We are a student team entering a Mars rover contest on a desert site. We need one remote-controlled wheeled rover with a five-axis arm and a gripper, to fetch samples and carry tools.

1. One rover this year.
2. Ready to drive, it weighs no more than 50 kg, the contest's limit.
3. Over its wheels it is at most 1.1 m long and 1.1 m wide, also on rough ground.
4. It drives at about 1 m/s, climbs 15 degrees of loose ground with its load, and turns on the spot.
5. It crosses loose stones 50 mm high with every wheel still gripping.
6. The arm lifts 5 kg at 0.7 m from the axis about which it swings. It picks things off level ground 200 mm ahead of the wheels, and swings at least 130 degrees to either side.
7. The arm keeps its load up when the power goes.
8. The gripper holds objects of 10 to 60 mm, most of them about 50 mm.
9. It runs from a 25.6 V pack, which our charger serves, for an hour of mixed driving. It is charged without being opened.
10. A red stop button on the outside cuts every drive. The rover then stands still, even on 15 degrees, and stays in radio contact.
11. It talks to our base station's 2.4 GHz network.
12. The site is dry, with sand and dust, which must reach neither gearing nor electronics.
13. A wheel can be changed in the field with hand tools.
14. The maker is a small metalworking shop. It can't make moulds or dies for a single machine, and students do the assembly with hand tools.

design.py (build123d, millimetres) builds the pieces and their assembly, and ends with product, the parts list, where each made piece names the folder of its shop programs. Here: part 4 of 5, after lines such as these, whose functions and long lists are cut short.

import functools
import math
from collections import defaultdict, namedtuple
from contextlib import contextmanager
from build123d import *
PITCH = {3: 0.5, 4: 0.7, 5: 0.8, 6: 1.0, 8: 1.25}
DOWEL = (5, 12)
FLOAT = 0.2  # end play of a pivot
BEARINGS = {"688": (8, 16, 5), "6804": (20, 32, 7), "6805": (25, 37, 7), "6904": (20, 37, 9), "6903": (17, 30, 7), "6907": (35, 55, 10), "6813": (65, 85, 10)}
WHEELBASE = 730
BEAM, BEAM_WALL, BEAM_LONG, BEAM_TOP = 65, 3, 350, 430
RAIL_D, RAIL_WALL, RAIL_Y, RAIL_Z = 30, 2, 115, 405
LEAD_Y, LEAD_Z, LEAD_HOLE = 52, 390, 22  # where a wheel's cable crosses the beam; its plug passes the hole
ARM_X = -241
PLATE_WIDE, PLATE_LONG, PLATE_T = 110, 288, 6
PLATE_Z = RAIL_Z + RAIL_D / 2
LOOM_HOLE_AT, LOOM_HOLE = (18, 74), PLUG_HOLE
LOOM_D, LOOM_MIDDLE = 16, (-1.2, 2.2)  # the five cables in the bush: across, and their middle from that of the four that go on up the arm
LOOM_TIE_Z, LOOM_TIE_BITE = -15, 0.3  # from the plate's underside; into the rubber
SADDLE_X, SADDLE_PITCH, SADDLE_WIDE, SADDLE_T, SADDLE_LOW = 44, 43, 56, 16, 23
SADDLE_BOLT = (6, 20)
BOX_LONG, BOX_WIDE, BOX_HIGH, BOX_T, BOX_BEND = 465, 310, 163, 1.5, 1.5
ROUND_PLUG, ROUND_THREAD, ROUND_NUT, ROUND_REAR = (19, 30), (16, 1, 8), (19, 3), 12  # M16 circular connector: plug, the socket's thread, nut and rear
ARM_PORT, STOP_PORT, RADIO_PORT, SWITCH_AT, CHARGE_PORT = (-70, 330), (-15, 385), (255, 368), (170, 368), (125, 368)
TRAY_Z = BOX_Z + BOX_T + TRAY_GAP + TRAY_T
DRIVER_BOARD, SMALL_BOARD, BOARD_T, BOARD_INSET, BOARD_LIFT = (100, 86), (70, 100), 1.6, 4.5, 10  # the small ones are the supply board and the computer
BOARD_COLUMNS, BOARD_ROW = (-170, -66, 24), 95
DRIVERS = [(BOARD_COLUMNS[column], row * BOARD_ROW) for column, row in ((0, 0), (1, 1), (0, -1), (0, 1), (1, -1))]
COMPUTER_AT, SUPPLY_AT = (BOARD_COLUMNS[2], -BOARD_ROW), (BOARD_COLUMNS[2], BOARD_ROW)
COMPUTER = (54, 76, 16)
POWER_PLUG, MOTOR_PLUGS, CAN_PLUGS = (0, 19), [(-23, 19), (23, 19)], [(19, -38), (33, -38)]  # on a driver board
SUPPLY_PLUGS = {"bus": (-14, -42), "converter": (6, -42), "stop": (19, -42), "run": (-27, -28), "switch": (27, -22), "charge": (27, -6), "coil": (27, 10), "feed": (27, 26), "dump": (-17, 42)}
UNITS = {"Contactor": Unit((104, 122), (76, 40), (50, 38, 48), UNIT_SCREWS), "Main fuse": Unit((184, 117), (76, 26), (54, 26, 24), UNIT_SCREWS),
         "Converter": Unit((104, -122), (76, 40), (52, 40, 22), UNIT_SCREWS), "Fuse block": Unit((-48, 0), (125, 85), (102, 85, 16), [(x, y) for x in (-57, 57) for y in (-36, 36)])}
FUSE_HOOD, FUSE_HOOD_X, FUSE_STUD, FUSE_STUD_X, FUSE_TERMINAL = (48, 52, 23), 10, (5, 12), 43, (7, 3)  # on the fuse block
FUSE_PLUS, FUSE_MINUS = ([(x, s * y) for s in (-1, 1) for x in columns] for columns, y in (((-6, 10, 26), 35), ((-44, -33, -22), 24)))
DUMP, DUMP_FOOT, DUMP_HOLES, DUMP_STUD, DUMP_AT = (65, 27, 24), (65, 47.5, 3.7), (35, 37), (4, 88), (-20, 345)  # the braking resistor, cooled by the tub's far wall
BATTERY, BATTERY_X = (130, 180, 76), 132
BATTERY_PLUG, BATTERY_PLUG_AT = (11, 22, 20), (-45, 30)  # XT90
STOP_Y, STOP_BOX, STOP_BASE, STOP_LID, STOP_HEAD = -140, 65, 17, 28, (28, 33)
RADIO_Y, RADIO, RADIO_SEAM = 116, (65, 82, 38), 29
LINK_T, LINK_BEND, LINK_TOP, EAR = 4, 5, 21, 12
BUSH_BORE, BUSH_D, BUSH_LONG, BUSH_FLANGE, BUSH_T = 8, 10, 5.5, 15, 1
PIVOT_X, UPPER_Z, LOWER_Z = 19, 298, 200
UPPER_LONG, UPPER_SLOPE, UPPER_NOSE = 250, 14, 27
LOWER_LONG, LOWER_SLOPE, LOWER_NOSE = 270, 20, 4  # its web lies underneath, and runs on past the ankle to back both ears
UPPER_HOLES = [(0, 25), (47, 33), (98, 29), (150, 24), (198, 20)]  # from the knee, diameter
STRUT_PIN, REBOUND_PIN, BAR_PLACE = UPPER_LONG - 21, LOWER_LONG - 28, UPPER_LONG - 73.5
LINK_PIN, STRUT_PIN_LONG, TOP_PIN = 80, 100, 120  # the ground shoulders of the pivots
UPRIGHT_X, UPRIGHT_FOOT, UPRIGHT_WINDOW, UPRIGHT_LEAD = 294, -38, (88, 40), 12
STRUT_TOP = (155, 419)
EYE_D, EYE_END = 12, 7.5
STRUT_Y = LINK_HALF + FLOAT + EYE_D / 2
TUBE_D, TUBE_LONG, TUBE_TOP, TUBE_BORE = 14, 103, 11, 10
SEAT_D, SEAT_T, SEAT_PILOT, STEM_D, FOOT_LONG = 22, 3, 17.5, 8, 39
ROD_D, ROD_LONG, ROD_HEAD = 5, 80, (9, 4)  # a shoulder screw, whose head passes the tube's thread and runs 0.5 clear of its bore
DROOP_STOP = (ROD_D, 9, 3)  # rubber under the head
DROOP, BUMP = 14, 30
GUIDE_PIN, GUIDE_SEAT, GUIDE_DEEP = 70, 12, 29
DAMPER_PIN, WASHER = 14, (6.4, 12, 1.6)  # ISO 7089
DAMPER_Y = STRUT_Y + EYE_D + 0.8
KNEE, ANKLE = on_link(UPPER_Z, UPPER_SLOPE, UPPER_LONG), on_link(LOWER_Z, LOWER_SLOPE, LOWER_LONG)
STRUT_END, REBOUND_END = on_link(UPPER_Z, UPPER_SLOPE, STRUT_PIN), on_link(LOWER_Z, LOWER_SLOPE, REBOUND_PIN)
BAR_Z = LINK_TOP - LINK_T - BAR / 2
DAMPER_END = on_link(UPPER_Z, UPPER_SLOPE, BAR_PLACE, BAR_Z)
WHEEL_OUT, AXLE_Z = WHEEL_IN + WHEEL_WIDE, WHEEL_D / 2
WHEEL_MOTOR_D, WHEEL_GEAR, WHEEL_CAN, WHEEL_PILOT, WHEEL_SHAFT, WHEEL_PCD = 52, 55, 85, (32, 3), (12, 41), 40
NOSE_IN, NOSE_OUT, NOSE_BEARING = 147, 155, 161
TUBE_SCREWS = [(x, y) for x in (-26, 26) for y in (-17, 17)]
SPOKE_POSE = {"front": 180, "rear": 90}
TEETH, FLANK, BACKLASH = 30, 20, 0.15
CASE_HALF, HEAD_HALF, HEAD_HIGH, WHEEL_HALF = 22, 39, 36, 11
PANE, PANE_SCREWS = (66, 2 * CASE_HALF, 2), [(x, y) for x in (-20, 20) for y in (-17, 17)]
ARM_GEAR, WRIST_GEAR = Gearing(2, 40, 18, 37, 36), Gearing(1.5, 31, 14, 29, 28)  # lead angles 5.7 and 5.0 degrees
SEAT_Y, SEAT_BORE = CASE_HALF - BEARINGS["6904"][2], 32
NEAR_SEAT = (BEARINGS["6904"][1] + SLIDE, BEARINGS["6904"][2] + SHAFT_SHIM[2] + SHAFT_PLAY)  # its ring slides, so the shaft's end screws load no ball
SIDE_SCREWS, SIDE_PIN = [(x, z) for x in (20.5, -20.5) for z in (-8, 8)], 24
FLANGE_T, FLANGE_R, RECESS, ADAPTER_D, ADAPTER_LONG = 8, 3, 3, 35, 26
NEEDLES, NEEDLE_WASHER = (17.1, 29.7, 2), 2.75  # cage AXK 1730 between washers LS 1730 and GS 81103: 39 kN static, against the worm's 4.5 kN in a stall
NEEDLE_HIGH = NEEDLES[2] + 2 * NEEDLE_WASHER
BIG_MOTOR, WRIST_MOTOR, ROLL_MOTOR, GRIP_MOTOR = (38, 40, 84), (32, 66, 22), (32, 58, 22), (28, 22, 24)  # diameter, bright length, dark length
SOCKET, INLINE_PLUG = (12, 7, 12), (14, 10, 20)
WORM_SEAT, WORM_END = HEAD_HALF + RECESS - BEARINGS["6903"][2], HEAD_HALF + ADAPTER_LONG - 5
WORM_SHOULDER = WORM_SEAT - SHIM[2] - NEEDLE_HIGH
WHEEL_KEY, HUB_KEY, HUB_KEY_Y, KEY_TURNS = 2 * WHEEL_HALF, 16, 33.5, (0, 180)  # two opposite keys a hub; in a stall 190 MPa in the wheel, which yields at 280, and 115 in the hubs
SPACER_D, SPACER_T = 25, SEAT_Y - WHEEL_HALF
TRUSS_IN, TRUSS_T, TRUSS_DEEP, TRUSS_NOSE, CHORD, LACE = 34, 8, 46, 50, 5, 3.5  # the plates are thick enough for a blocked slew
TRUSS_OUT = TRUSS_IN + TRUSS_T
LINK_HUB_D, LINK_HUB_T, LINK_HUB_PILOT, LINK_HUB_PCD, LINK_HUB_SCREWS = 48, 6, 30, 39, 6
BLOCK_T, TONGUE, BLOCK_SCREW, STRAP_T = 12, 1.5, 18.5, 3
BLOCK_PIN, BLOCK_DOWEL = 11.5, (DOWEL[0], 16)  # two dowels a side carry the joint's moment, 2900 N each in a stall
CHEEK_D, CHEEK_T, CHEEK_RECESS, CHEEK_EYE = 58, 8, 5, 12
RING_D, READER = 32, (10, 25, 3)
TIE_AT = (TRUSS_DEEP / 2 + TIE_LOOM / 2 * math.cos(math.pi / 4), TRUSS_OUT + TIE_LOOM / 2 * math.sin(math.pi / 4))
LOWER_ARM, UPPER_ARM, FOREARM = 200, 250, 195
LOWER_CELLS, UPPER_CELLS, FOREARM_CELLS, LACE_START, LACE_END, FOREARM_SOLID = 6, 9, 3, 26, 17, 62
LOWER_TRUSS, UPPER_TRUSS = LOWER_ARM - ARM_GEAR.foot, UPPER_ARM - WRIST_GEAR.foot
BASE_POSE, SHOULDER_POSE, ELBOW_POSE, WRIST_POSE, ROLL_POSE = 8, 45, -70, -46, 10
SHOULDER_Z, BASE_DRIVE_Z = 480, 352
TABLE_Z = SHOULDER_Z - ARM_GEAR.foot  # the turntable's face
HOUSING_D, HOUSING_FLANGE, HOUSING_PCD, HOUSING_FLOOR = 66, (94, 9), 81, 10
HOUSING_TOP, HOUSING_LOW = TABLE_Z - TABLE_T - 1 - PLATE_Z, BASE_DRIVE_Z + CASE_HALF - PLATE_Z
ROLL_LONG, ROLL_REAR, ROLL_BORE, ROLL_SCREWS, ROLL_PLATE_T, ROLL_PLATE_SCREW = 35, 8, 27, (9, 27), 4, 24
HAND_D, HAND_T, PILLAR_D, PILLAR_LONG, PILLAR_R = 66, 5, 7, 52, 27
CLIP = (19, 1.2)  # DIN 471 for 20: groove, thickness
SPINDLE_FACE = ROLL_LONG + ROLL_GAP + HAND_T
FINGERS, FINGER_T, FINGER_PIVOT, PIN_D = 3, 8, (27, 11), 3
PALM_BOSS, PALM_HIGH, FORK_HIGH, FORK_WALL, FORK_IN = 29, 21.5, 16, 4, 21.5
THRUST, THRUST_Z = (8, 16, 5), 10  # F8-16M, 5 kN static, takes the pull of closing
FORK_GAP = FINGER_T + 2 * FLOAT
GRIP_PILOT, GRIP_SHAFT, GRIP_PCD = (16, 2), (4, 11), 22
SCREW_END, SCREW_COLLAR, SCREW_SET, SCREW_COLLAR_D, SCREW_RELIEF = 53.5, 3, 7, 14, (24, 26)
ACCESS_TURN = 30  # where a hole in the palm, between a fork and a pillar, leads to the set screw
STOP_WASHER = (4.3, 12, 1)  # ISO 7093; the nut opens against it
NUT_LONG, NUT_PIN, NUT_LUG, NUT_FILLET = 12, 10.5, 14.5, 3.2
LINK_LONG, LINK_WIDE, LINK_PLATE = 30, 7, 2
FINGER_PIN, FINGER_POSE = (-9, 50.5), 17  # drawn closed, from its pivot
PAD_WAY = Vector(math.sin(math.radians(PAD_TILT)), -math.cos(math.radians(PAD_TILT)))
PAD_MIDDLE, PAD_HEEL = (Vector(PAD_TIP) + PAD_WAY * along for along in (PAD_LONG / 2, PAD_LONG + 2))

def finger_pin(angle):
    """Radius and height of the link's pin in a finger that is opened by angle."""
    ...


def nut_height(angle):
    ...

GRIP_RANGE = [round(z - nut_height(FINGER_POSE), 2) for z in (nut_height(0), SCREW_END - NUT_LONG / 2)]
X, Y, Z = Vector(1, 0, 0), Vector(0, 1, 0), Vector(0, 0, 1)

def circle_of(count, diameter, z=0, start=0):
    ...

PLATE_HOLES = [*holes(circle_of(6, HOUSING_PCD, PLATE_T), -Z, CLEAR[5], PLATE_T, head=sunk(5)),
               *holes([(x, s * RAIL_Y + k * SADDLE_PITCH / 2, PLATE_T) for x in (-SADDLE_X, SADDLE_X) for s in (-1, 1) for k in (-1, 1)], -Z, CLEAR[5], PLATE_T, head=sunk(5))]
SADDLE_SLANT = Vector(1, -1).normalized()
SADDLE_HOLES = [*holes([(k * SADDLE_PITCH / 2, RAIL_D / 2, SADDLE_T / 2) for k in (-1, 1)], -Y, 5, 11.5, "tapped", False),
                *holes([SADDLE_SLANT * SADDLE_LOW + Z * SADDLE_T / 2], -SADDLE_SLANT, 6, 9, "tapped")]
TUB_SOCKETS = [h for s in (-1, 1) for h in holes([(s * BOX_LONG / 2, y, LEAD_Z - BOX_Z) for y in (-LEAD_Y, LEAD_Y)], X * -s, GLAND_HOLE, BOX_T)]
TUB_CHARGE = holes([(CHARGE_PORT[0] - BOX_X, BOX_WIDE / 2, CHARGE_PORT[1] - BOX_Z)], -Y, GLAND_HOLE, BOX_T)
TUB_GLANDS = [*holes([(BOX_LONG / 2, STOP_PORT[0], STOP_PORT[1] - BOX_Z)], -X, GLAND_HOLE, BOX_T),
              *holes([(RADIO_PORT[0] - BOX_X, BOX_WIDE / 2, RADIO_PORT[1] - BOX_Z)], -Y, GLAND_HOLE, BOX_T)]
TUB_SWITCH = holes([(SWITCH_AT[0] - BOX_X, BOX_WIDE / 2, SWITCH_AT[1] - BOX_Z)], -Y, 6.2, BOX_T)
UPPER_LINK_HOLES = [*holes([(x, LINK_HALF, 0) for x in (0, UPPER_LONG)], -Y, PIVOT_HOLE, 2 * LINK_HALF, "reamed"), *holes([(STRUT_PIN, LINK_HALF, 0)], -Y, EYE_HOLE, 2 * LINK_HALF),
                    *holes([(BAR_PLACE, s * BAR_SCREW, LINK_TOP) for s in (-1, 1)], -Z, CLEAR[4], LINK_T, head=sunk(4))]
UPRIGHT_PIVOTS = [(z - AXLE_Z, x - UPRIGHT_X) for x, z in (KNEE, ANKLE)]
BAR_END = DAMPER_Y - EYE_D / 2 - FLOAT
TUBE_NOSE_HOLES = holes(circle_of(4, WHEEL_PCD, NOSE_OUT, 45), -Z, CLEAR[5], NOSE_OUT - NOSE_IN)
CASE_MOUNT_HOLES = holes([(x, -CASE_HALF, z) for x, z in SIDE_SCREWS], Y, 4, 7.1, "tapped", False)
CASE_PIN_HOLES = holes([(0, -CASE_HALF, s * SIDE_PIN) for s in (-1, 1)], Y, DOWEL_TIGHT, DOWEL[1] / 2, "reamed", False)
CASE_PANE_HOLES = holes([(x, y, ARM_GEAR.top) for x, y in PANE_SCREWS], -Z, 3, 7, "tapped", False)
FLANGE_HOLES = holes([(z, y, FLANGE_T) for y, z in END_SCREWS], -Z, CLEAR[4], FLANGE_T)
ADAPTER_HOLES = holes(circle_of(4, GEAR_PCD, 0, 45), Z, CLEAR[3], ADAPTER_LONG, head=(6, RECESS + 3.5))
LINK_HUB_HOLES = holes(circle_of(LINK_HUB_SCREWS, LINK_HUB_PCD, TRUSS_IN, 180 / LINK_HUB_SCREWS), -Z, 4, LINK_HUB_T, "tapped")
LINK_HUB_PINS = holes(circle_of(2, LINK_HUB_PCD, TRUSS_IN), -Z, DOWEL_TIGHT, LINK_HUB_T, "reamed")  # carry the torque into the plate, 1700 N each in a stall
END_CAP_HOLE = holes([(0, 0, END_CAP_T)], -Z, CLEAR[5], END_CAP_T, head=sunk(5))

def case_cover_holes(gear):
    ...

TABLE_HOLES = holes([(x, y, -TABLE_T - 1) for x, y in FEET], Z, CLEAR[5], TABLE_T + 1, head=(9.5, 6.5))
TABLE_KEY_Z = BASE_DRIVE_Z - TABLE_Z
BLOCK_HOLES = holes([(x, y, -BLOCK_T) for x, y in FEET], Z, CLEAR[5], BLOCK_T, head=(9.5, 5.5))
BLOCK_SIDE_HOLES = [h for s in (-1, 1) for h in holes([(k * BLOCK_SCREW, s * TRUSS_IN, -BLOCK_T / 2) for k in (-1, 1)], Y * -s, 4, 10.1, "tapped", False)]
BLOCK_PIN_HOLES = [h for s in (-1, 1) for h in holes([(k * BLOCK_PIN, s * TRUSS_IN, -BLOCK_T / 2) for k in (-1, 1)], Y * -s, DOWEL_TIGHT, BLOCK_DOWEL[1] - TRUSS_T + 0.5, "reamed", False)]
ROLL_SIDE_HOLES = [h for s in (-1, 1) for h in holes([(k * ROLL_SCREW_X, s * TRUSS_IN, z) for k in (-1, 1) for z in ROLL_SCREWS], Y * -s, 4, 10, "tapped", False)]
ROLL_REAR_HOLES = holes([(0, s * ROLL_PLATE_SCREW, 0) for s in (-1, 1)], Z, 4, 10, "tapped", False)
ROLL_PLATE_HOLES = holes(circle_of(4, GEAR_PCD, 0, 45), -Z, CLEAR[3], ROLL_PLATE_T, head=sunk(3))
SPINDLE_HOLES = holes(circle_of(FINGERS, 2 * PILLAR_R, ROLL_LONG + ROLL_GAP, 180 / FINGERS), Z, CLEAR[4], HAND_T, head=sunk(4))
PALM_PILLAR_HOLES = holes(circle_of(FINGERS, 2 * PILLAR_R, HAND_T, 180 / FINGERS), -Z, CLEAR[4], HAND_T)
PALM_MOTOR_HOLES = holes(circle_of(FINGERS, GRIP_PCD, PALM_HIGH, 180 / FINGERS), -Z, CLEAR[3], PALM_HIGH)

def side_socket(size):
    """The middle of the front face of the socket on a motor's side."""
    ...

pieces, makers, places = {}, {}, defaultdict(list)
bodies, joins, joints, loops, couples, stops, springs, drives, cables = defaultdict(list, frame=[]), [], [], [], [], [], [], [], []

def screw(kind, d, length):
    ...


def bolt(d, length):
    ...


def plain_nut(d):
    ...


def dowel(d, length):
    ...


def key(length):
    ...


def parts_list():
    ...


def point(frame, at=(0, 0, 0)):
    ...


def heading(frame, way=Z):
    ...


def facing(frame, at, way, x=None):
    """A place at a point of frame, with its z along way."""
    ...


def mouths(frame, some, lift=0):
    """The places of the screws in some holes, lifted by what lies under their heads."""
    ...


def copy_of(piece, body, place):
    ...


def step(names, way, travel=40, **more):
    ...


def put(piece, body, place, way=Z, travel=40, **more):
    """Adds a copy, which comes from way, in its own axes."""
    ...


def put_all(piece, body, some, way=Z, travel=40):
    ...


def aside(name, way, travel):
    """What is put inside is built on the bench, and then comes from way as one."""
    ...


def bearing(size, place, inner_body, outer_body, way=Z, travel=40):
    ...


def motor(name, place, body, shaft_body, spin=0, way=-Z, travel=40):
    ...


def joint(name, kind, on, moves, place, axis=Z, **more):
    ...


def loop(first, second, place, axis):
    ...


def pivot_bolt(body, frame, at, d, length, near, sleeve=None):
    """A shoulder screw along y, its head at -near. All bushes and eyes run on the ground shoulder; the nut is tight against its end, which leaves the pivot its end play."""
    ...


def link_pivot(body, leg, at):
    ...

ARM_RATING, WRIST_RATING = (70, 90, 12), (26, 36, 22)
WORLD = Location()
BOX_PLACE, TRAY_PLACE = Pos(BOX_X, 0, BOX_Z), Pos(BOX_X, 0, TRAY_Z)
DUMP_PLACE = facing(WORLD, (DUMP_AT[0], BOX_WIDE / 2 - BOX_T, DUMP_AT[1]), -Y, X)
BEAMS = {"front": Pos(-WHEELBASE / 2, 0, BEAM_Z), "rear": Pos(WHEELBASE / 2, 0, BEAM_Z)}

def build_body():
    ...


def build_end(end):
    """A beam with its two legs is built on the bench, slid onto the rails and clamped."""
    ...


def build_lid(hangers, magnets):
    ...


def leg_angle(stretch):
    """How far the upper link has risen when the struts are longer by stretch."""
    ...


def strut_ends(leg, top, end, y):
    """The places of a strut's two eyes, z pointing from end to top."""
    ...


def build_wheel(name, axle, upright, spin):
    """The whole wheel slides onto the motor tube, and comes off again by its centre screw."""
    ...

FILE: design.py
def build_leg(end, side):
    name, turn = f"{end} {side}", -90 if side == "left" else 90
    leg = Pos(BEAMS[end].position.X, 0, 0) * Rot(0, 0, turn)
    inboard = 1 if (end == "front") == (side == "left") else -1  # the side of the leg that faces the box
    upper, lower, upright, wheel = (f"{name} {part}" for part in ("upper link", "lower link", "upright", "wheel"))
    upper_place, lower_place = leg * Pos(PIVOT_X, 0, UPPER_Z) * Rot(0, UPPER_SLOPE, 0), leg * Pos(PIVOT_X, 0, LOWER_Z) * Rot(0, LOWER_SLOPE, 0)
    axle, spin, on = facing(leg, (UPRIGHT_X, 0, AXLE_Z), X, Z), SPOKE_POSE[end] + 180, lambda at: leg * Pos(at[0], 0, at[1])
    bar = upper_place * Pos(BAR_PLACE, 0, BAR_Z) * Rot(0, 0, 0 if inboard > 0 else 180)

    with aside(upper, heading(upper_place, X), 60):
        put("Upper link", upper, upper_place)
        put("Damper bar", upper, bar, Y, 70)
        put_all(screw("Countersunk", 4, 14), upper, mouths(upper_place, UPPER_LINK_HOLES[-2:]))
    link_pivot(upper, leg, (PIVOT_X, UPPER_Z))
    put("Lower link", lower, lower_place * Rot(180, 0, 0), X, 60)
    link_pivot(lower, leg, (PIVOT_X, LOWER_Z))
    with aside(upright, heading(upper_place, X), 70):
        put("Motor tube", upright, axle)
        gearhead, shaft = motor("Wheel", axle * Pos(0, 0, NOSE_IN), upright, wheel, spin, travel=200)
        put_all(screw("Cap", 5, 16), upright, mouths(axle, TUBE_NOSE_HOLES))
        channel = put("Upright", upright, axle, -Z)
        put("Upright bush", upright, facing(axle, (UPRIGHT_LEAD, 0, -LINK_T), -Z), travel=15)
        put_all(screw("Cap", 4, 14), upright, [facing(axle, (x, y, -LINK_T), -Z) for x, y in TUBE_SCREWS], travel=50)
        bushes = put_all("Bush", upright, [facing(axle, (x, s * BEAM / 2, z), Y * s) for s in (-1, 1) for x, z in UPRIGHT_PIVOTS])
    joins.extend([b, channel, "press"] for b in bushes)
    link_pivot(lower, leg, ANKLE)
    joint(f"{name} leg", "hinge", "frame", upper, upper_place, -Y, range=[leg_angle(DROOP), leg_angle(-BUMP)])
    joint(f"{name} knee", "hinge", upper, upright, on(KNEE), -Y)
    joint(f"{name} lower pivot", "hinge", "frame", lower, lower_place, -Y)
    loop(lower, upright, on(ANKLE), -Y)

    for s, which in ((-inboard, "outer"), (inboard, "inner")):
        head, foot = f"{name} {which} rebound head", f"{name} {which} rebound foot"
        top, bottom = strut_ends(leg, KNEE, REBOUND_END, s * STRUT_Y)
        with aside(f"{name} {which} rebound strut", heading(leg, Y * s), 30):
            base = put("Rebound foot", foot, bottom)
            joins.append([put(dowel(ROD_D, GUIDE_PIN), foot, bottom * Pos(0, 0, FOOT_LONG + SEAT_T - GUIDE_SEAT)), base, "press"])
            coil = put("Rebound spring", foot, bottom * Pos(0, 0, FOOT_LONG), travel=70)
            put("Rebound head", head, top * Rot(0, 180, 0), -Z)
        springs.append({"copy": coil, "from": [foot, point(bottom, Z * FOOT_LONG)], "to": [head, point(top, Z * -FOOT_LONG)]})
        joint(f"{head} pivot", "hinge", upper, head, top, -Y)
        joint(f"{foot} slide", "slide", head, foot, bottom)
        loop(foot, lower, bottom, -Y)

        tube, rod = f"{name} {which} strut tube", f"{name} {which} strut rod"
        top, bottom = strut_ends(leg, STRUT_TOP, STRUT_END, s * STRUT_Y)
        put("Beam spacer", "frame", facing(leg, (STRUT_TOP[0], s * BEAM / 2, STRUT_TOP[1]), Y * s))
        with aside(f"{name} {which} strut", heading(leg, Y * s), 30):
            shell = put("Strut tube", tube, top)
            with aside(rod, heading(bottom), 170):
                rod_head = bottom * Pos(0, 0, FOOT_LONG + SEAT_T + ROD_LONG)
                stem = put("Strut rod", rod, rod_head)
                cushion = put("Droop stop", rod, rod_head * Pos(0, 0, -DROOP_STOP[2]), -Z, 100)
            buffer = put("Bump stop", rod, bottom * Pos(0, 0, FOOT_LONG + SEAT_T), -Z)
            coil = put("Main spring", rod, bottom * Pos(0, 0, FOOT_LONG), -Z, 70)
            put("Strut foot", rod, bottom, -Z)
            put("Strut eye", tube, top)
        joins.extend([hose, stem, "press"] for hose in (buffer, cushion))  # the hose is stretched over the rod; drawn at the rod's size
        springs.append({"copy": coil, "from": [rod, point(bottom, Z * FOOT_LONG)], "to": [tube, point(top, Z * -TUBE_LONG)]})
        joint(f"{tube} pivot", "hinge", "frame", tube, top, -Y)
        joint(f"{rod} slide", "slide", tube, rod, bottom)
        loop(rod, upper, bottom, -Y)
    stops.extend([{"joint": f"{name} leg", "at": leg_angle(DROOP), "between": [cushion, shell]}, {"joint": f"{name} leg", "at": leg_angle(-BUMP), "between": [buffer, shell]}])
    for body, at, d in ((upper, KNEE, BUSH_BORE), (upper, STRUT_END, 6), (lower, REBOUND_END, 6)):
        pivot_bolt(body, leg, at, d, STRUT_PIN_LONG, STRUT_PIN_LONG / 2)

    shell, rod = f"{name} damper body", f"{name} damper rod"
    top, bottom = strut_ends(leg, STRUT_TOP, DAMPER_END, inboard * DAMPER_Y)
    step([copy_of("Damper body", shell, top), copy_of("Damper rod", rod, bottom * Rot(0, 180, 0))], heading(leg, Y * inboard), 30)
    put("Washer M6", upper, facing(bar, (0, BAR_END + DAMPER_PIN - WASHER[2], 0), Y), travel=10)
    put("Damper screw", upper, facing(bar, (0, BAR_END + DAMPER_PIN, 0), Y), travel=28)
    pivot_bolt("frame", leg * Rot(0, 0, 180 if inboard > 0 else 0), (-inboard * STRUT_TOP[0], STRUT_TOP[1]), 6, TOP_PIN, DAMPER_Y + EYE_D / 2 + FLOAT / 2, "Damper sleeve")
    joint(f"{shell} pivot", "hinge", "frame", shell, top, -Y)
    joint(f"{rod} slide", "slide", shell, rod, bottom)
    loop(rod, upper, bottom, -Y)

    tread = build_wheel(name, axle, upright, spin)
    drives.append({"joint": wheel, "by": [gearhead, shaft], "rated": 8, "peak": 15, "speed": 660})
    return name, leg, inboard, upper_place, axle, tread


def worm_stage(name, case, angle, parent, child, gear):
    """A gear case with its worm, motor, wheel and covers."""
    kind, *names = ("Arm", "Gear case", "Worm", "Worm wheel", "Gear cover") if gear is ARM_GEAR else ("Wrist", "Wrist case", "Wrist worm", "Wrist wheel", "Wrist cover")
    worm, spin = f"{name} worm", -TEETH * angle
    line = facing(case, (0, 0, gear.centres), X, -Z)
    shell = put(names[0], parent, case)
    with aside(worm, heading(line), 110):
        screw_copy = put(names[1], worm, line * Rot(0, 0, spin))
        for s in (-1, 1):
            thrust = facing(line, Z * s * WORM_SHOULDER, Z * s)
            step([copy_of("Needle bearing shaft washer", worm, thrust), copy_of("Needle bearing housing washer", parent, thrust * Pos(0, 0, NEEDLE_HIGH - NEEDLE_WASHER))], heading(thrust))
            put("Shim", parent, thrust * Pos(0, 0, NEEDLE_HIGH))
            rings = bearing("6903", facing(line, Z * s * WORM_SEAT, Z * s), worm, parent)  # pressed on by a sleeve that bears on both rings
            joins.append([rings[0], screw_copy, "press"])
    cap, adapter = facing(line, Z * -HEAD_HALF, -Z, X), line * Pos(0, 0, HEAD_HALF)
    put("Shim", parent, cap * Pos(0, 0, RECESS))
    put("Worm cap", parent, cap)
    put_all(screw("Cap", 4, 16), parent, mouths(cap, FLANGE_HOLES))
    with aside(f"{name} motor", heading(line), 40):
        by = motor(kind, facing(adapter, Z * ADAPTER_LONG, -Z, X), parent, worm, -spin)
        put("Motor adapter", parent, adapter, -Z)
        put_all(screw("Cap", 3, 25), parent, mouths(adapter, ADAPTER_HOLES))
    put_all(screw("Cap", 4, 16), parent, mouths(adapter, FLANGE_HOLES), travel=170)
    with aside(f"{name} wheel", heading(case, -Z), 80):
        put(names[3], parent, case)
        wheel = put(names[2], child, facing(case * Rot(0, angle, 0), (0, 0, 0), Y, Z))
    put_all("Tapping screw", parent, mouths(case, case_cover_holes(gear)))
    if gear is ARM_GEAR:
        put("Case pane", parent, case * Pos(0, 0, gear.top))
        put_all(screw("Button", 3, 8), parent, mouths(case, CASE_PANE_HOLES, PANE[2]))
    return shell, screw_copy, wheel, list(by), line


def worm_joint(name, case, parent, child, stage, span, rating):
    _, worm, wheel, by, line = stage
    joint(name, "hinge", parent, child, case, Y, range=span)
    joint(f"{name} worm", "hinge", parent, f"{name} worm", line)
    couples.append({"follows": f"{name} worm", "drive": name, "ratio": -TEETH, "between": [worm, wheel]})
    drives.append({"joint": name, "by": by, "rated": rating[0], "peak": rating[1], "speed": rating[2]})


def shaft_bearing(case, shell, s, parent, child):
    put("Shaft spacer", child, facing(case, Y * s * WHEEL_HALF, Y * s))
    if s < 0:
        put("Shaft shim", parent, facing(case, Y * (NEAR_SEAT[1] - CASE_HALF), -Y))
    rings = bearing("6904", facing(case, Y * s * SEAT_Y, Y * s), child, parent)
    if s > 0:
        joins.append([rings[1], shell, "press"])
    put("Encoder ring" if s > 0 else "Shaft spacer", child, facing(case, Y * s * CASE_HALF, Y * s))


def encoder_reader(place, body):
    put("Encoder reader", body, place)
    put_all(screw("Button", 4, 8), body, [place * Pos(x, y, READER[2]) for x, y in SIDE_SCREWS[:2]])


def end_cap(piece, place, body):
    put(piece, body, place)
    put(screw("Countersunk", 5, 16), body, mouths(place, END_CAP_HOLE)[0])


def pitch_drive(name, case, angle, parent, child, gear, span, rating):
    """The drive of shoulder, elbow or wrist, up to the keys that turn the next link."""
    stage = worm_stage(name, case, angle, parent, child, gear)
    shaft = facing(case * Rot(0, angle, 0), (0, 0, 0), Y, Z)
    with aside(f"{name} shaft", heading(shaft), 80):
        put("Joint shaft", child, shaft)
        put_all(key(WHEEL_KEY), child, [shaft * Rot(0, 0, turn) for turn in KEY_TURNS], X)
    for s in (-1, 1):
        shaft_bearing(case, stage[0], s, parent, child)
    put_all(key(HUB_KEY), child, [shaft * Pos(0, 0, s * HUB_KEY_Y) * Rot(0, 0, turn) for s in (-1, 1) for turn in KEY_TURNS], X, 10)
    encoder_reader(facing(case, Y * CASE_HALF, Y, X), parent)
    worm_joint(name, case, parent, child, stage, span, rating)


def link_plates(piece, link, body):
    for s in (-1, 1):
        hub = facing(link, (0, 0, 0), Y * s, Z)
        with aside(f"{body} {'far' if s > 0 else 'near'} side", heading(hub), 30):
            flange = put("Link hub", body, hub)
            joins.extend([pin, flange, "press"] for pin in put_all(dowel(*DOWEL), body, mouths(hub, LINK_HUB_PINS, -LINK_HUB_T)))
            put(piece, body, facing(link, Y * (TRUSS_IN if s > 0 else -TRUSS_OUT), Y, Z), Z * s)
            put_all(screw("Button", 4, 14), body, mouths(hub, LINK_HUB_HOLES, TRUSS_T))
        end_cap("Hub cap", hub * Pos(0, 0, TRUSS_OUT), body)


def build_gripper(hand):
    palm = hand * Pos(0, 0, SPINDLE_FACE + PILLAR_LONG)
    by, turned_screw = motor("Grip", palm, "hand", "grip screw", ACCESS_TURN), palm * Rot(0, 0, ACCESS_TURN)
    lead_screw = put("Grip screw", "grip screw", turned_screw)
    thrust = palm * Pos(0, 0, THRUST_Z)
    step([copy_of("Thrust bearing shaft washer", "grip screw", thrust), copy_of("Thrust bearing housing washer", "hand", thrust * Pos(0, 0, THRUST[2] - 1.5))], heading(palm), 60)
    with aside("palm", heading(palm), 70):
        base = put("Palm", "hand", palm)
        joins.append([bearing("688", palm * Pos(0, 0, PALM_HIGH - BEARINGS["688"][2]), "grip screw", "hand")[1], base, "press"])
    joins.append([put("E-clip", "grip screw", palm * Pos(0, 0, PALM_HIGH + 0.05), -X, 15), lead_screw, "snap"])
    put_all(screw("Button", 3, 25), "hand", mouths(palm, PALM_MOTOR_HOLES), travel=70)
    # The grip screw has slid on the motor's shaft until now. It is pulled against its thrust bearing, and then locked through the palm's hole
    put(screw("Set", 3, 5), "grip screw", facing(turned_screw, (GRIP_SHAFT[0] / 2 - 0.5 + 5, 0, SCREW_SET), X))
    put_all("Pillar", "hand", [hand * Pos(at) for at in circle_of(FINGERS, 2 * PILLAR_R, SPINDLE_FACE, 180 / FINGERS)], -Z, 60)
    put_all(screw("Cap", 4, 12), "hand", mouths(palm, PALM_PILLAR_HOLES), travel=70)
    spindle = put("Roll spindle", "hand", hand, -Z)
    put_all(screw("Countersunk", 4, 12), "hand", mouths(hand, SPINDLE_HOLES), travel=50)
    joins.append([put("Encoder ring", "hand", hand * Pos(0, 0, ROLL_LONG), -Z), spindle, "glue"])
    height, (pin_r, pin_z) = nut_height(FINGER_POSE), finger_pin(FINGER_POSE)
    nut = put("Grip nut", "grip nut", palm * Pos(0, 0, height))
    washer = put("Stop washer", "grip screw", palm * Pos(0, 0, SCREW_END))
    put(screw("Button", 4, 8), "grip screw", palm * Pos(0, 0, SCREW_END + STOP_WASHER[2]))
    stops.append({"joint": "grip", "at": GRIP_RANGE[1], "between": [nut, washer]})
    joint("grip", "slide", "hand", "grip nut", palm * Pos(0, 0, height), range=GRIP_RANGE)
    joint("grip screw", "hinge", "hand", "grip screw", palm)
    couples.append({"follows": "grip screw", "drive": "grip", "ratio": -360 / PITCH[8], "between": [lead_screw, nut]})
    drives.append({"joint": "grip", "by": list(by), "rated": 600, "peak": 900, "speed": 1.5})
    for k in range(FINGERS):
        side, finger, link = palm * Rot(0, 0, 360 * k / FINGERS), f"finger {k + 1}", f"finger link {k + 1}"
        place = side * Pos(FINGER_PIVOT[0], 0, FINGER_PIVOT[1]) * Rot(0, FINGER_POSE, 0) * Plane.XZ.location
        with aside(finger, heading(side, X), 40):
            blade = put("Finger", finger, place)
            joins.append([put("Pad", finger, facing(place, PAD_MIDDLE, PAD_WAY.cross(Z), -PAD_WAY)), blade, "glue"])
        joins.append([put(dowel(PIN_D, 16), "hand", place * Pos(0, 0, -8)), base, "press"])
        strap = facing(side, (NUT_PIN, 0, height), -Y, Vector(pin_r - NUT_PIN, 0, pin_z - height))
        pins = put_all(dowel(PIN_D, 14), link, [strap * Pos(x, 0, -7) for x in (0, LINK_LONG)], travel=16)
        for s in (-1, 1):
            plate = put("Finger link", link, strap * Pos(0, 0, s * (FORK_GAP + LINK_PLATE) / 2 - LINK_PLATE / 2), Z * s, 4)
            joins.extend([pin, plate, "press"] for pin in pins)
        joint(finger, "hinge", "hand", finger, place)
        joint(link, "hinge", "grip nut", link, strap)
        loop(link, finger, strap * Pos(LINK_LONG, 0, 0), Z)
    return palm, spindle


def build_arm():
    plate = Pos(ARM_X, 0, PLATE_Z)
    put("Arm plate", "frame", plate)
    saddles = [facing(WORLD, (ARM_X + x, s * RAIL_Y, RAIL_Z), X * s, Y * s) * Pos(0, 0, -SADDLE_T / 2) for x in (-SADDLE_X, SADDLE_X) for s in (-1, 1)]
    put_all("Rail saddle", "frame", saddles, -Y)
    put_all(screw("Countersunk", 5, 16), "frame", mouths(plate, PLATE_HOLES[6:]))
    for k, saddle in enumerate(saddles, 1):
        mouth = facing(saddle, SADDLE_HOLES[-1].at, SADDLE_SLANT)
        with aside(f"saddle bolt {k}", heading(mouth), 12):
            put(bolt(*SADDLE_BOLT), "frame", mouth * Pos(0, 0, RAIL_D / 2 + SADDLE_BOLT[1] - SADDLE_LOW))
            put(plain_nut(SADDLE_BOLT[0]), "frame", mouth, -Z)
    put("Base housing", "frame", plate, -Z, 80)
    put_all(screw("Countersunk", 5, 16), "frame", mouths(plate, PLATE_HOLES[:6]))

    base, base_angle = facing(WORLD, (ARM_X, 0, BASE_DRIVE_Z), -X, Y), 180 + BASE_POSE
    with aside("base drive", [0, 0, -1], 100):
        stage = worm_stage("base", base, base_angle, "frame", "turret", ARM_GEAR)
        joins.extend([pin, stage[0], "press"] for pin in put_all(dowel(*DOWEL), "frame", mouths(base, CASE_PIN_HOLES, -DOWEL[1] / 2)))
    put_all(screw("Cap", 4, 16), "frame", mouths(base, CASE_MOUNT_HOLES, HOUSING_FLOOR), travel=90)
    table = Pos(ARM_X, 0, TABLE_Z) * Rot(0, 0, -BASE_POSE)
    shoulder = table * Pos(0, 0, ARM_GEAR.foot)
    with aside("turret", [0, 0, 1], 150):  # it slides in by hand, and is turned until its keys drop into the wheel
        pitch_drive("shoulder", shoulder, SHOULDER_POSE, "turret", "lower arm", ARM_GEAR, [-120, 10], ARM_RATING)
        turntable = put("Turntable", "turret", table, -Z)
        put_all(screw("Cap", 5, 12), "turret", mouths(table, TABLE_HOLES))
        joins.append([bearing("6907", plate * Pos(0, 0, HOUSING_TOP - BEARINGS["6907"][2]), "turret", "frame", -Z, 110)[0], turntable, "press"])
        put_all(key(WHEEL_KEY), "turret", [table * Pos(0, 0, TABLE_KEY_Z) * Rot(0, 0, turn) for turn in KEY_TURNS], X)
    shaft_bearing(base, stage[0], 1, "frame", "turret")
    encoder_reader(facing(base, Y * CASE_HALF, Y, X), "frame")
    end_cap("End cap", facing(base, Y * (CASE_HALF + SPACER_T), Y), "turret")
    worm_joint("base", base, "frame", "turret", stage, [-150 - BASE_POSE, 150 - BASE_POSE], ARM_RATING)

    lower = shoulder * Rot(0, SHOULDER_POSE, 0)
    elbow = lower * Pos(0, 0, LOWER_ARM)
    upper = elbow * Rot(0, ELBOW_POSE, 0)
    wrist = upper * Pos(0, 0, UPPER_ARM)
    fore = wrist * Rot(0, WRIST_POSE, 0)
    block = fore * Pos(0, 0, FOREARM - ROLL_LONG)
    hand = block * Rot(0, 0, ROLL_POSE - 90)

    def next_drive(name, case, angle, parent, child, gear, *drive):
        """A drive on its cross block, dowelled between the trusses; returns the block's place."""
        foot = case * Pos(0, 0, -gear.foot)
        with aside(f"{name} drive", heading(case), 60):
            pitch_drive(name, case, angle, parent, child, gear, *drive)
            cross = put("Cross block", parent, foot, -Z)
            put_all(screw("Cap", 5, 16), parent, mouths(foot, BLOCK_HOLES))
        joins.extend([pin, cross, "press"] for pin in put_all(dowel(*BLOCK_DOWEL), parent, mouths(foot, BLOCK_PIN_HOLES, TRUSS_T - BLOCK_DOWEL[1])))
        return foot

    link_plates("Lower truss", lower, "lower arm")
    foot = next_drive("elbow", elbow, ELBOW_POSE, "lower arm", "upper arm", ARM_GEAR, [-25, 165], ARM_RATING)  # with the shoulder drawn back, the controller stops it short of the lid
    link_plates("Upper truss", upper, "upper arm")
    put_all("Elbow cheek", "lower arm", [facing(elbow, Y * s * TRUSS_OUT, Y * s, X * -s) for s in (-1, 1)])
    put_all(screw("Button", 4, 25), "lower arm", mouths(foot, BLOCK_SIDE_HOLES, TRUSS_T + CHEEK_T))
    foot = next_drive("wrist", wrist, WRIST_POSE, "upper arm", "forearm", WRIST_GEAR, [-49, 74], WRIST_RATING)
    straps = [facing(foot, (0, s * TRUSS_OUT, -BLOCK_T / 2), Y * s, X) for s in (-1, 1)]
    put_all("Wrist strap", "upper arm", straps)
    put_all(screw("Button", 4, 10), "upper arm", [strap * Pos(0, 0, STRAP_T) for strap in straps])
    put_all(screw("Button", 4, 20), "upper arm", mouths(foot, BLOCK_SIDE_HOLES, TRUSS_T + STRAP_T))
    link_plates("Forearm plate", fore, "forearm")
    with aside("roll unit", heading(fore), 140):
        shell = put("Roll block", "forearm", block)
        front = bearing("6804", block * Pos(0, 0, ROLL_LONG - BEARINGS["6804"][2]), "hand", "forearm")
        rear = bearing("6804", block * Pos(0, 0, ROLL_REAR), "hand", "forearm", -Z)
        encoder_reader(block * Pos(0, 0, ROLL_LONG) * Rot(0, 0, 90), "forearm")
        with aside("gripper", heading(hand), 50):
            palm, spindle = build_gripper(hand)
        joins.append([put("Circlip", "hand", hand * Pos(0, 0, ROLL_REAR - CLIP[1]), -Z), spindle, "snap"])
        with aside("roll motor", heading(block, -Z), 30):
            by = motor("Roll", block * Pos(0, 0, -ROLL_PLATE_T) * Rot(0, 0, 90), "forearm", "hand", ROLL_POSE - 180)
            put("Roll plate", "forearm", block)
            put_all(screw("Countersunk", 3, 10), "forearm", mouths(block, ROLL_PLATE_HOLES))
        put_all(screw("Cap", 4, 12), "forearm", mouths(block, ROLL_REAR_HOLES, ROLL_PLATE_T), travel=100)
    put_all(screw("Button", 4, 16), "forearm", mouths(block, ROLL_SIDE_HOLES, TRUSS_T))
    joins.extend([[front[1], shell, "press"], [rear[1], shell, "press"]])
    joint("wrist roll", "hinge", "forearm", "hand", block, range=[-180 - ROLL_POSE, 180 - ROLL_POSE])
    drives.append({"joint": "wrist roll", "by": list(by), "rated": 4, "peak": 6, "speed": 60})
    return base, shoulder, lower, elbow, upper, wrist, fore, block, palm


# ---------------------------------------------------------------- cables
# A station is [body, point, direction]; where the direction is None, the cable runs as from the station before to the one after.
WHEEL_CABLE, ARM_CABLE, WRIST_CABLE, HAND_CABLE = 7, 6, 5, 3.5  # power cores of 1.5, 0.75, 0.5 and 0.25 mm2, with the encoders' cores
POWER_CORE, BRANCH_CORE = 7, 3.5  # 10 and 2.5 mm2
RADIO_CABLE, CONTROL_CABLE, SIGNAL_CABLE = 5, 4, 2.5


def stations(body, frame, *rows):
    """Rows are (x, y, z), or (x, y, z, way), in frame."""
    return [[body, Vector(point(frame, row[:3])), Vector(heading(frame, Vector(row[3]).normalized())) if len(row) > 3 else None] for row in rows]


def aimed(path):
    chords = [(b[1] - a[1]).normalized() for a, b in zip(path, path[1:])]
    return [[body, at, way or (chords[max(k - 1, 0)] + chords[min(k, len(chords) - 1)]).normalized()] for k, (body, at, way) in enumerate(path)]


def cable(d, colour, path):
    cables.append({"d": d, "finish": f"{colour} plastic", "through": [[body, [round(v, 2) for v in at], [round(v, 4) for v in way]] for body, at, way in aimed(path)]})


def strand(trunk, across, up):
    """The path of one cable of a loom."""
    path, normal = [], Z
    for body, at, way in aimed(trunk):
        normal = (normal - way * normal.dot(way)).normalized()
        path.append([body, at + way.cross(normal) * across + normal * up, way])
    return path

def plugged_cable(d, colour, path, k):
    """Two cables that meet in a plug at station k; the plug hangs on them."""
    path, half = aimed(path), INLINE_PLUG[2] / 2 - 3
    body, at, way = path[k]
    put("Inline plug", body, facing(WORLD, at, way), Y, 15)
    cable(d, colour, [*path[:k], [body, at - way * half, way]])
    cable(d, colour, [[body, at + way * half, way], *path[k + 1:]])


def tied(body, link, truss, length, cells, cell):
    """A tie in the middle of a truss's window, and the loom's station in it."""
    z = LACE_START + cell * (length - LACE_END - LACE_START) / cells
    joins.append([put("Cable tie", body, link * Pos(0, 0, z), Y, in_place="tied"), truss, "tie"])
    return stations(body, link, (*TIE_AT, z, Z))


def in_box(*rows):
    return stations("frame", TRAY_PLACE, *rows)


def on_board(board, plug):
    return (DRIVERS[board][0] + plug[0], DRIVERS[board][1] + plug[1], BOARD_LIFT + BOARD_T)


def on_supply(plug, x=0):
    return (SUPPLY_AT[0] + SUPPLY_PLUGS[plug][0] + x, SUPPLY_AT[1] + SUPPLY_PLUGS[plug][1], BOARD_LIFT + BOARD_T)


def on_unit(name, x, y, above=0):
    return (UNITS[name].at[0] + x, UNITS[name].at[1] + y, UNITS[name].body[2] + above)


def on_computer(x, y):
    return (COMPUTER_AT[0] + x, COMPUTER_AT[1] + y, BOARD_LIFT + BOARD_T + COMPUTER[2])


def jumper(d, colour, start, end, high, lean=0):
    """An arch between two terminals that face up."""
    cable(d, colour, in_box((*start, Z), ((start[0] + end[0]) / 2 + lean, (start[1] + end[1]) / 2, high, (end[0] - start[0], end[1] - start[1], 0)), (*end, -Z)))


def through_wall(hole):
    """The stations that lead a cable out through a gland."""
    return stations("frame", BOX_PLACE, (*(hole.at + hole.way * 10), -hole.way), (*(hole.at - hole.way * 20), -hole.way))


def from_socket(hole):
    return stations("frame", BOX_PLACE, (*(hole.at + hole.way * ROUND_REAR), -hole.way))


def lay_box_cables():
    plus, minus = ((BATTERY_X + BATTERY_PLUG_AT[0], BATTERY_PLUG_AT[1] + 5.5 * s, BATTERY[2] + BATTERY_PLUG[2]) for s in (1, -1))
    cable(POWER_CORE, "red", in_box((*plus, Z), (135, 56, 130, (2, 1, 0)), (178, 90, 96), (*on_unit("Main fuse", 15, 0), -Z)))
    cable(POWER_CORE, "red", in_box((*on_unit("Main fuse", -15, 0), Z), (*on_unit("Main fuse", -15, 0, 24), Z), (144, 119.5, 73), (*on_unit("Contactor", 15, 0), -Z)))
    cable(POWER_CORE, "red", in_box((*on_unit("Contactor", -15, 0), Z), (60, 98, 84), (24, 48, 96), (*on_unit("Fuse block", FUSE_STUD_X, 0, FUSE_STUD[1]), -Z)))
    jumper(POWER_CORE, "black", minus, on_unit("Fuse block", -FUSE_STUD_X, 0, FUSE_STUD[1]), 128)
    for colour, terminals, pin, arches in (("red", FUSE_PLUS, -3.6, (72, 96, 44, 84, 48, 36)), ("black", FUSE_MINUS, 3.6, (52, 72, 62, 60, 60, 60))):
        boards = [on_board(board, (POWER_PLUG[0] + pin, POWER_PLUG[1])) for board in (0, 2, 4, 3, 1)] + [on_supply("bus", pin)]
        for terminal, board, high in zip(terminals, boards, arches):
            jumper(BRANCH_CORE, colour, on_unit("Fuse block", *terminal, FUSE_TERMINAL[1]), board, high)
    cable(BRANCH_CORE, "red", in_box((*on_unit("Contactor", 15, 6), Z), (92, 132, 68, -X), (62, 126, 50), (*on_supply("feed"), -Z)))
    cable(CONTROL_CABLE, "red", in_box((*on_supply("coil"), Z), (54, 105, 46), (69, 106, 61, X), (*on_unit("Contactor", -20, -15), -Z)))
    for s in (-1, 1):
        stud = (s * (DUMP_STUD[1] / 2 - 3), 0, (DUMP[2] + DUMP_STUD[0]) / 2)
        cable(BRANCH_CORE, "orange", in_box((*on_supply("dump", 2.5 * s), Z)) + stations("frame", DUMP_PLACE, (stud[0] + 16, 3 * s - 3, 34 - 3 * s, -X), (*stud, -Z)))
    cable(CONTROL_CABLE, "red", in_box((*on_supply("converter"), Z), (42, -10, 50), (58, -92, 48), (*on_unit("Converter", -4, 12), -Z)))
    for y, colour in ((-10, "red"), (-6, "black"), (2, "orange")):
        jumper(SIGNAL_CABLE, colour, on_unit("Converter", -18, y), on_computer(20, y - 22), 46)
    chain = [on_computer(-20, -30), *[on_board(board, plug) for board, way in ((4, -1), (2, -1), (0, 1), (3, 1), (1, 1)) for plug in CAN_PLUGS[::way]]]
    for start, end, lean in zip(chain[::2], chain[1::2], (0, 0, 0, 14, 0)):
        jumper(SIGNAL_CABLE, "green", start, end, 42, lean)
    jumper(SIGNAL_CABLE, "red", on_supply("run"), chain[-1], 34)

    switch = stations("frame", BOX_PLACE, (*(TUB_SWITCH[0].at - Y * (BOX_T + 12)), Y))
    cable(CONTROL_CABLE, "red", in_box((*on_supply("switch"), Z), (56, 76, 72), (92, 96, 90)) + switch)
    cable(WRIST_CABLE, "black", in_box((*on_supply("charge"), Z), (46, 96, 60), (56, 120, 84)) + from_socket(TUB_CHARGE[0]))
    stop = stations("frame", WORLD, (WHEELBASE / 2 - BEAM / 2 - 5, STOP_PORT[0], STOP_PORT[1] + 17, Z), (WHEELBASE / 2 - BEAM / 2 - 6, STOP_PORT[0] - 5, BEAM_TOP - 4),
                    (WHEELBASE / 2 - 22, STOP_PORT[0] - 30, BEAM_TOP + 13), (WHEELBASE / 2, STOP_Y + STOP_BOX / 2, BEAM_TOP + STOP_BASE / 2, -Y))
    cable(CONTROL_CABLE, "black", in_box((*on_supply("stop"), Z), (56, 14, 88), (140, STOP_PORT[0], 104, X)) + through_wall(TUB_GLANDS[0]) + stop)
    radio = stations("frame", WORLD, (252, 202, 396, Z), (250, 186, 445), (266, 172, 494), (310, 170, 524), (366, 170, 531), (414, 170, 510), (434, 160, 470), (424, 136, 447),
                     (WHEELBASE / 2 + RADIO[0] / 2, 128, BEAM_TOP + 15, -X))
    cable(RADIO_CABLE, "grey", in_box((*on_computer(10, 28), Z), (66, -56, 86), (180, 10, 88), (204, 80, 88, Y)) + through_wall(TUB_GLANDS[1]) + radio)


def lay_wheel_cables(legs):
    """Each motor's lead is plugged in on the box and crosses its beam; the front ones loop round the outer strut and dive through the upper link, the rear ones run under it."""
    eye, socket = UPPER_LONG - UPPER_HOLES[1][0], NOSE_IN - WHEEL_GEAR - WHEEL_CAN + 3
    for name, leg, inboard, upper, axle, _ in legs:
        rear, far = name.startswith("rear"), name.endswith("right")
        way, side, out = 1 if rear else -1, 1 if far else -1, -inboard
        x, y, z = on_board(int(rear), MOTOR_PLUGS[int(far == rear)])
        level = (side * LEAD_Y, LEAD_Z - TRAY_Z, X * way)
        if rear:
            rise = [(x + 6, y - 14, 76), (30, *level)] if far else [(x + 2, y - 16, 72), (-40, -14, 84), (50, *level)]
        else:
            rise = [(x + 14, y + 18, 70), (x + 8, LEAD_Y - 4, 100)] if far else [(x - 2, y - 18, 82), (x - 60, *level)]
        inside = in_box((x, y, z, Z), *rise)
        beam = stations("frame", leg, (LEAD_Y, inboard * BEAM / 2, LEAD_Z, Y * out), (LEAD_Y, out * (BEAM / 2 + 3), LEAD_Z, Y * out))
        if rear:
            slack = [(LEAD_Y + 12, out * 76, LEAD_Z + 24), (100, out * 74, LEAD_Z + 36), (130, out * 72, LEAD_Z), (108, out * 66, 330)] if far else [(LEAD_Y + 10, out * 64, LEAD_Z - 32)]
            loop_out = stations("frame", leg, *slack, (100, out * 62, 285))
            link = stations(f"{name} upper link", upper, (135, out * 34, -26), (eye - 14, 0, -38))
        else:
            loop_out = stations("frame", leg, (LEAD_Y + 40, out * 80, LEAD_Z - 18), (195, out * 88, 335), (252, out * 52, 318))
            link = stations(f"{name} upper link", upper, (eye + 8, out * 12, LINK_TOP + 26), (eye, 0, LINK_TOP - 4, -Z), (eye + 4, 0, -25))
        upright = stations(f"{name} upright", axle, (UPRIGHT_LEAD + 52, 0, -40), (UPRIGHT_LEAD + 12, 0, -29), (UPRIGHT_LEAD, 0, -6, Z), (UPRIGHT_LEAD, 0, socket, Z))
        port = TUB_SOCKETS[2 * rear + far]
        plug = stations("frame", BOX_PLACE, (*(port.at - port.way * (ROUND_NUT[1] + ROUND_PLUG[1] - 5.5)), -port.way))
        cable(WHEEL_CABLE, "#3c3a36", inside + from_socket(port))
        cable(WHEEL_CABLE, "#3c3a36", plug + beam + loop_out + link + upright)


def to_worm_motor(body, case, size):
    """The last stations to the socket of a worm drive's motor, and the lead of the joint's encoder."""
    face, reader = HEAD_HALF + ADAPTER_LONG, (RING_D / 2 + 0.5 + READER[0], CASE_HALF + READER[2] / 2, 0, X)
    if size == WRIST_MOTOR:
        rear, z = face + size[1] + size[2], WRIST_GEAR.centres
        cable(SIGNAL_CABLE, "green", stations(body, case, reader, (face, 23, 14), (rear - 20, 21, z, X), (rear + 6, 22, z, X), (rear + 15, 13, z, -Y), (rear + 6, 4, z, -X), (rear - 3, 4, z, -X)))
        return stations(body, case, (rear + 20, -1, z - 24, Z), (rear + 2, -1, z, -X), (rear - 3, -1, z, -X))
    x, y, z = face - side_socket(size).Z, -side_socket(size).Y, ARM_GEAR.centres
    cable(SIGNAL_CABLE, "green", stations(body, case, reader, (face - 5, 25, 20), (face + 40, y, z + 4, X), (x, y, z + 4, X)))
    return stations(body, case, (x - 35, y + 1, z - 4, X), (x, y, z - 2, X))


def lay_arm_cables(base, shoulder, lower, elbow, upper, wrist, fore, block, palm):
    hole = Pos(ARM_X, 0, PLATE_Z) * Pos(*LOOM_HOLE_AT)
    bush = put("Loom bush", "frame", hole * Pos(0, 0, PLATE_T))  # the plugs have passed the bare hole
    joins.extend([[bush, "Arm plate-1", "press"], [put("Loom tie", "frame", hole * Pos(0, 0, LOOM_TIE_Z), -Z, in_place="tied"), bush, "tie"]])
    port, (hole_x, hole_y, _) = (ARM_PORT[0], ARM_PORT[1] - TRAY_Z), point(hole, -Vector(LOOM_MIDDLE))
    under = [*in_box((18 - BOX_LONG / 2, *port, -X), (-6 - BOX_LONG / 2, *port, -X)), *stations("frame", WORLD, (-225, -80, 326), (-270, -74, 304), (-280, -40, 276), (-248, 12, 276))]
    # The base's service loop lies free from the tied bush on, under the sweep of the shoulder's motor, and pays out round the turret either way
    # Its five cables are taped together up to where the shoulder's leaves them; the tape isn't drawn
    service_loop = [(-214, 92, 460), (-184, 138, 470), (-132, 146, 472), (-110, 110, 472), (-130, 72, 470, -X - Y)]
    turret = stations("frame", WORLD, (hole_x, hole_y, 335, Z), (hole_x, hole_y, PLATE_Z + PLATE_T, Z), *service_loop)
    lower_run = [*stations("turret", shoulder, (50, 58, -18, -X), (2, 58, -24, -X)), *stations("lower arm", lower, (-25, 58, 0, Z), (2, 55, 46)),
                 *tied("lower arm", lower, "Lower truss-2", LOWER_TRUSS, LOWER_CELLS, 3)]
    upper_run = [*stations("lower arm", lower, (28, 59, 150), (30, 61, LOWER_ARM, Z)), *stations("upper arm", upper, (30, 61, 5, Z), (30, 54, 46)),
                 *[at for cell in (3, 5) for at in tied("upper arm", upper, "Upper truss-2", UPPER_TRUSS, UPPER_CELLS, cell)], *stations("upper arm", upper, (34, 44, 157))]
    wrist_run = [*stations("upper arm", upper, (28, 53, 205), (20, 57, UPPER_ARM, Z)), *stations("forearm", fore, (12, 56, 22))]
    grip_socket, roll_socket = side_socket(GRIP_MOTOR), side_socket(ROLL_MOTOR)
    reader_y, reader_z = RING_D / 2 + 0.5 + READER[0] / 2, ROLL_LONG + READER[2] / 2
    cable(SIGNAL_CABLE, "green", stations("forearm", block, (READER[1] / 2, reader_y, reader_z, X), (TRUSS_DEEP / 2, reader_y, reader_z + 0.5, X), (32, 20, 27, -Z), (27, 10, -20),
                                          (-roll_socket.Y, 4, roll_socket.Z - ROLL_PLATE_T, -Z)))
    tails = [
        ("black", ARM_CABLE, (2, 0), (-4.4, -6), under[:3], stations("frame", WORLD, (-272, -104, 322), (-300, -108, 286, (-0.1, 0.4, -1)), (-290, -66, 256), (-256, 0, 268)) +
         stations("frame", base, (70, 52, 24)) + to_worm_motor("frame", base, BIG_MOTOR), -6),
        ("black", ARM_CABLE, (2, 1), (-4.4, 6), under + turret, stations("turret", shoulder, (94, 36, 6)) + to_worm_motor("turret", shoulder, BIG_MOTOR), None),
        ("#5a3218", ARM_CABLE, (3, 0), (-2.7, 0), under + turret + lower_run,
         stations("lower arm", lower, (40, 44, 122), (52, 36, 150), (60, 27, 178), (72, 24, 204, (0.45, 0, 1))) + to_worm_motor("lower arm", elbow, BIG_MOTOR), -3),
        ("red", WRIST_CABLE, (3, 1), (3.1, 0), under + turret + lower_run + upper_run,
         stations("upper arm", wrist, (48, 18, -64), (77, 10, -40), (137, 6, -20)) + to_worm_motor("upper arm", wrist, WRIST_MOTOR), -5),
        ("red", HAND_CABLE, (4, 0), (0.9, -4), under + turret + lower_run + upper_run + wrist_run,
         stations("forearm", fore, (28, 46, 62), (32, 32, 100), (28, 14, 118), (-roll_socket.Y, 0, 104, -Z), (-roll_socket.Y, 0, FOREARM - ROLL_LONG - ROLL_PLATE_T + roll_socket.Z, -Z)), None),
        ("orange", HAND_CABLE, (4, 1), (0.9, 4), under + turret + lower_run + upper_run + wrist_run,
         stations("forearm", fore, (-16, 50, 46), (-42, 34, 49), (-80, 10, 42), (-134, 0, 50), (-167, 0, 102), (-162, 0, 134), (-143, 0, 126), (-138, 0, 104), (-118, 0, 112), (-119, 0, 175),
                  (-102, 0, 204), (-73, 0, 224)) + stations("hand", palm, (0, grip_socket.Y - 16, grip_socket.Z + 14, Y), (*grip_socket, -Z)), -4),
    ]
    for colour, d, (board, channel), seat, trunk, tail, plug in tails:
        x, y, z = on_board(board, MOTOR_PLUGS[channel])
        if y > 0:
            head = [(x - 4, y - 3, port[1] + 15), (x + 10 - 36 * channel, -20, port[1] + 22, -Y), (-184 + 8 * channel, port[0] + 4 + 6 * channel, port[1] + 8)]
        elif x > BOARD_COLUMNS[0] + DRIVER_BOARD[0] / 2:
            head = [(x - 6, y - 6, port[1] - 10), (-150, y - 12 - 4 * channel, port[1] + 8 * channel, -X)]
        else:
            head = [(x - 6, y, port[1] - 10), (x - 30, y + 1, port[1] + 6, -X)] * channel
        path = in_box((x, y, z, Z), *head) + strand(trunk, *seat) + tail
        if plug:
            plugged_cable(d, colour, path, plug)
        else:
            cable(d, colour, path)


def copies(piece):
    part = makers[piece]()
    return [(place, part) for place in places[piece]]


if __name__ == "__main__":
    parts_list()
    lid_seats = build_body()
    arm = build_arm()
    legs = build_end("front") + build_end("rear")
    lay_box_cables()
    lay_wheel_cables(legs)
    lay_arm_cables(*arm)
    build_lid(*lid_seats)

    assembly = Compound(children=[
        *[place * part for place, part in copies("Front beam")],  # Front beam
        *[place * part for place, part in copies("Rear beam")],  # Rear beam
        *[place * part for place, part in copies("Post")],  # Post
        *[place * part for place, part in copies("Rail")],  # Rail
        *[place * part for place, part in copies("Collar")],  # Collar
        *[place * part for place, part in copies("Arm plate")],  # Arm plate
        *[place * part for place, part in copies("Rail saddle")],  # Rail saddle
        *[place * part for place, part in copies("Damper bar")],  # Damper bar
        *[place * part for place, part in copies("Strut foot")],  # Strut foot
        *[place * part for place, part in copies("Rebound foot")],  # Rebound foot
        *[place * part for place, part in copies("Rebound head")],  # Rebound head
        *[place * part for place, part in copies("Beam spacer")],  # Beam spacer
        *[place * part for place, part in copies("Motor tube")],  # Motor tube
        *[place * part for place, part in copies("Outer disc")],  # Outer disc
        *[place * part for place, part in copies("Inner disc")],  # Inner disc
        *[place * part for place, part in copies("Gear case")],  # Gear case
        *[place * part for place, part in copies("Worm cap")],  # Worm cap
        *[place * part for place, part in copies("Motor adapter")],  # Motor adapter
        *[place * part for place, part in copies("End cap")],  # End cap
        *[place * part for place, part in copies("Cross block")],  # Cross block
        *[place * part for place, part in copies("Elbow cheek")],  # Elbow cheek
        *[place * part for place, part in copies("Roll block")],  # Roll block
        *[place * part for place, part in copies("Roll plate")],  # Roll plate
        *[place * part for place, part in copies("Pillar")],  # Pillar
        *[place * part for place, part in copies("Palm")],  # Palm
        *[place * part for place, part in copies("Finger")],  # Finger
        *[place * part for place, part in copies("Wrist case")],  # Wrist case
        *[place * part for place, part in copies("Hub cap")],  # Hub cap
        *[place * part for place, part in copies("Wrist strap")],  # Wrist strap
        *[place * part for place, part in copies("Strut eye")],  # Strut eye
        *[place * part for place, part in copies("Strut tube")],  # Strut tube
        *[place * part for place, part in copies("Base housing")],  # Base housing
        *[place * part for place, part in copies("Hanger")],  # Hanger
        *[place * part for place, part in copies("Tray")],  # Tray
        *[place * part for place, part in copies("Battery strap")],  # Battery strap
        *[place * part for place, part in copies("Upper link")],  # Upper link
        *[place * part for place, part in copies("Lower link")],  # Lower link
        *[place * part for place, part in copies("Upright")],  # Upright
        *[place * part for place, part in copies("Tub")],  # Tub
        *[place * part for place, part in copies("Wheel hub")],  # Wheel hub
        *[place * part for place, part in copies("Link hub")],  # Link hub
        *[place * part for place, part in copies("Turntable")],  # Turntable
        *[place * part for place, part in copies("Lower truss")],  # Lower truss
        *[place * part for place, part in copies("Upper truss")],  # Upper truss
        *[place * part for place, part in copies("Forearm plate")],  # Forearm plate
        *[place * part for place, part in copies("Roll spindle")],  # Roll spindle
        *[place * part for place, part in copies("Joint shaft")],  # Joint shaft
        *[place * part for place, part in copies("Shaft spacer")],  # Shaft spacer
        *[place * part for place, part in copies("Grip screw")],  # Grip screw
        *[place * part for place, part in copies("Finger link")],  # Finger link
        *[place * part for place, part in copies("Main spring")],  # Main spring
        *[place * part for place, part in copies("Rebound spring")],  # Rebound spring
        *[place * part for place, part in copies("Worm")],  # Worm
        *[place * part for place, part in copies("Wrist worm")],  # Wrist worm
        *[place * part for place, part in copies("Gear cover")],  # Gear cover
        *[place * part for place, part in copies("Wrist cover")],  # Wrist cover
        *[place * part for place, part in copies("Case pane")],  # Case pane
        *[place * part for place, part in copies("Grip nut")],  # Grip nut
        *[place * part for place, part in copies("Lid")],  # Lid
        *[place * part for place, part in copies("Drum")],  # Drum
        *[place * part for place, part in copies("Pad")],  # Pad
        *[place * part for place, part in copies("Driver board")],  # Driver board
        *[place * part for place, part in copies("Supply board")],  # Supply board
        *[place * part for place, part in copies("Worm wheel")],  # Worm wheel
        *[place * part for place, part in copies("Wrist wheel")],  # Wrist wheel
        *[place * part for place, part in copies("Wheel gearhead")],  # Wheel gearhead
        *[place * part for place, part in copies("Wheel motor")],  # Wheel motor
        *[place * part for place, part in copies("Wheel motor shaft")],  # Wheel motor shaft
        *[place * part for place, part in copies("Arm gearhead")],  # Arm gearhead
        *[place * part for place, part in copies("Arm motor")],  # Arm motor
        *[place * part for place, part in copies("Arm motor shaft")],  # Arm motor shaft
        *[place * part for place, part in copies("Wrist gearhead")],  # Wrist gearhead
        *[place * part for place, part in copies("Wrist motor")],  # Wrist motor
        *[place * part for place, part in copies("Wrist motor shaft")],  # Wrist motor shaft
        *[place * part for place, part in copies("Roll gearhead")],  # Roll gearhead
        *[place * part for place, part in copies("Roll motor")],  # Roll motor
        *[place * part for place, part in copies("Roll motor shaft")],  # Roll motor shaft
        *[place * part for place, part in copies("Grip gearhead")],  # Grip gearhead
        *[place * part for place, part in copies("Grip motor")],  # Grip motor
        *[place * part for place, part in copies("Grip motor shaft")],  # Grip motor shaft
        *[place * part for place, part in copies("Tread")],  # Tread
        *[place * part for place, part in copies("Bush")],  # Bush
        *[place * part for place, part in copies("Tube plug")],  # Tube plug
        *[place * part for place, part in copies("Shim")],  # Shim
        *[place * part for place, part in copies("Shaft shim")],  # Shaft shim
        *[place * part for place, part in copies("Hub shim")],  # Hub shim
        *[place * part for place, part in copies("Needle bearing shaft washer")],  # Needle bearing shaft washer
        *[place * part for place, part in copies("Needle bearing housing washer")],  # Needle bearing housing washer
        *[place * part for place, part in copies("Link sleeve")],  # Link sleeve
        *[place * part for place, part in copies("Damper sleeve")],  # Damper sleeve
        *[place * part for place, part in copies("Thrust bearing shaft washer")],  # Thrust bearing shaft washer
        *[place * part for place, part in copies("Thrust bearing housing washer")],  # Thrust bearing housing washer
        *[place * part for place, part in copies("E-clip")],  # E-clip
        *[place * part for place, part in copies("Stop washer")],  # Stop washer
        *[place * part for place, part in copies("Tapping screw")],  # Tapping screw
        *[place * part for place, part in copies("Washer M6")],  # Washer M6
        *[place * part for place, part in copies("Battery pad")],  # Battery pad
        *[place * part for place, part in copies("Lid seal")],  # Lid seal
        *[place * part for place, part in copies("Cable tie")],  # Cable tie
        *[place * part for place, part in copies("Strut rod")],  # Strut rod
        *[place * part for place, part in copies("Damper screw")],  # Damper screw
        *[place * part for place, part in copies("Bump stop")],  # Bump stop
        *[place * part for place, part in copies("Droop stop")],  # Droop stop
        *[place * part for place, part in copies("Damper body")],  # Damper body
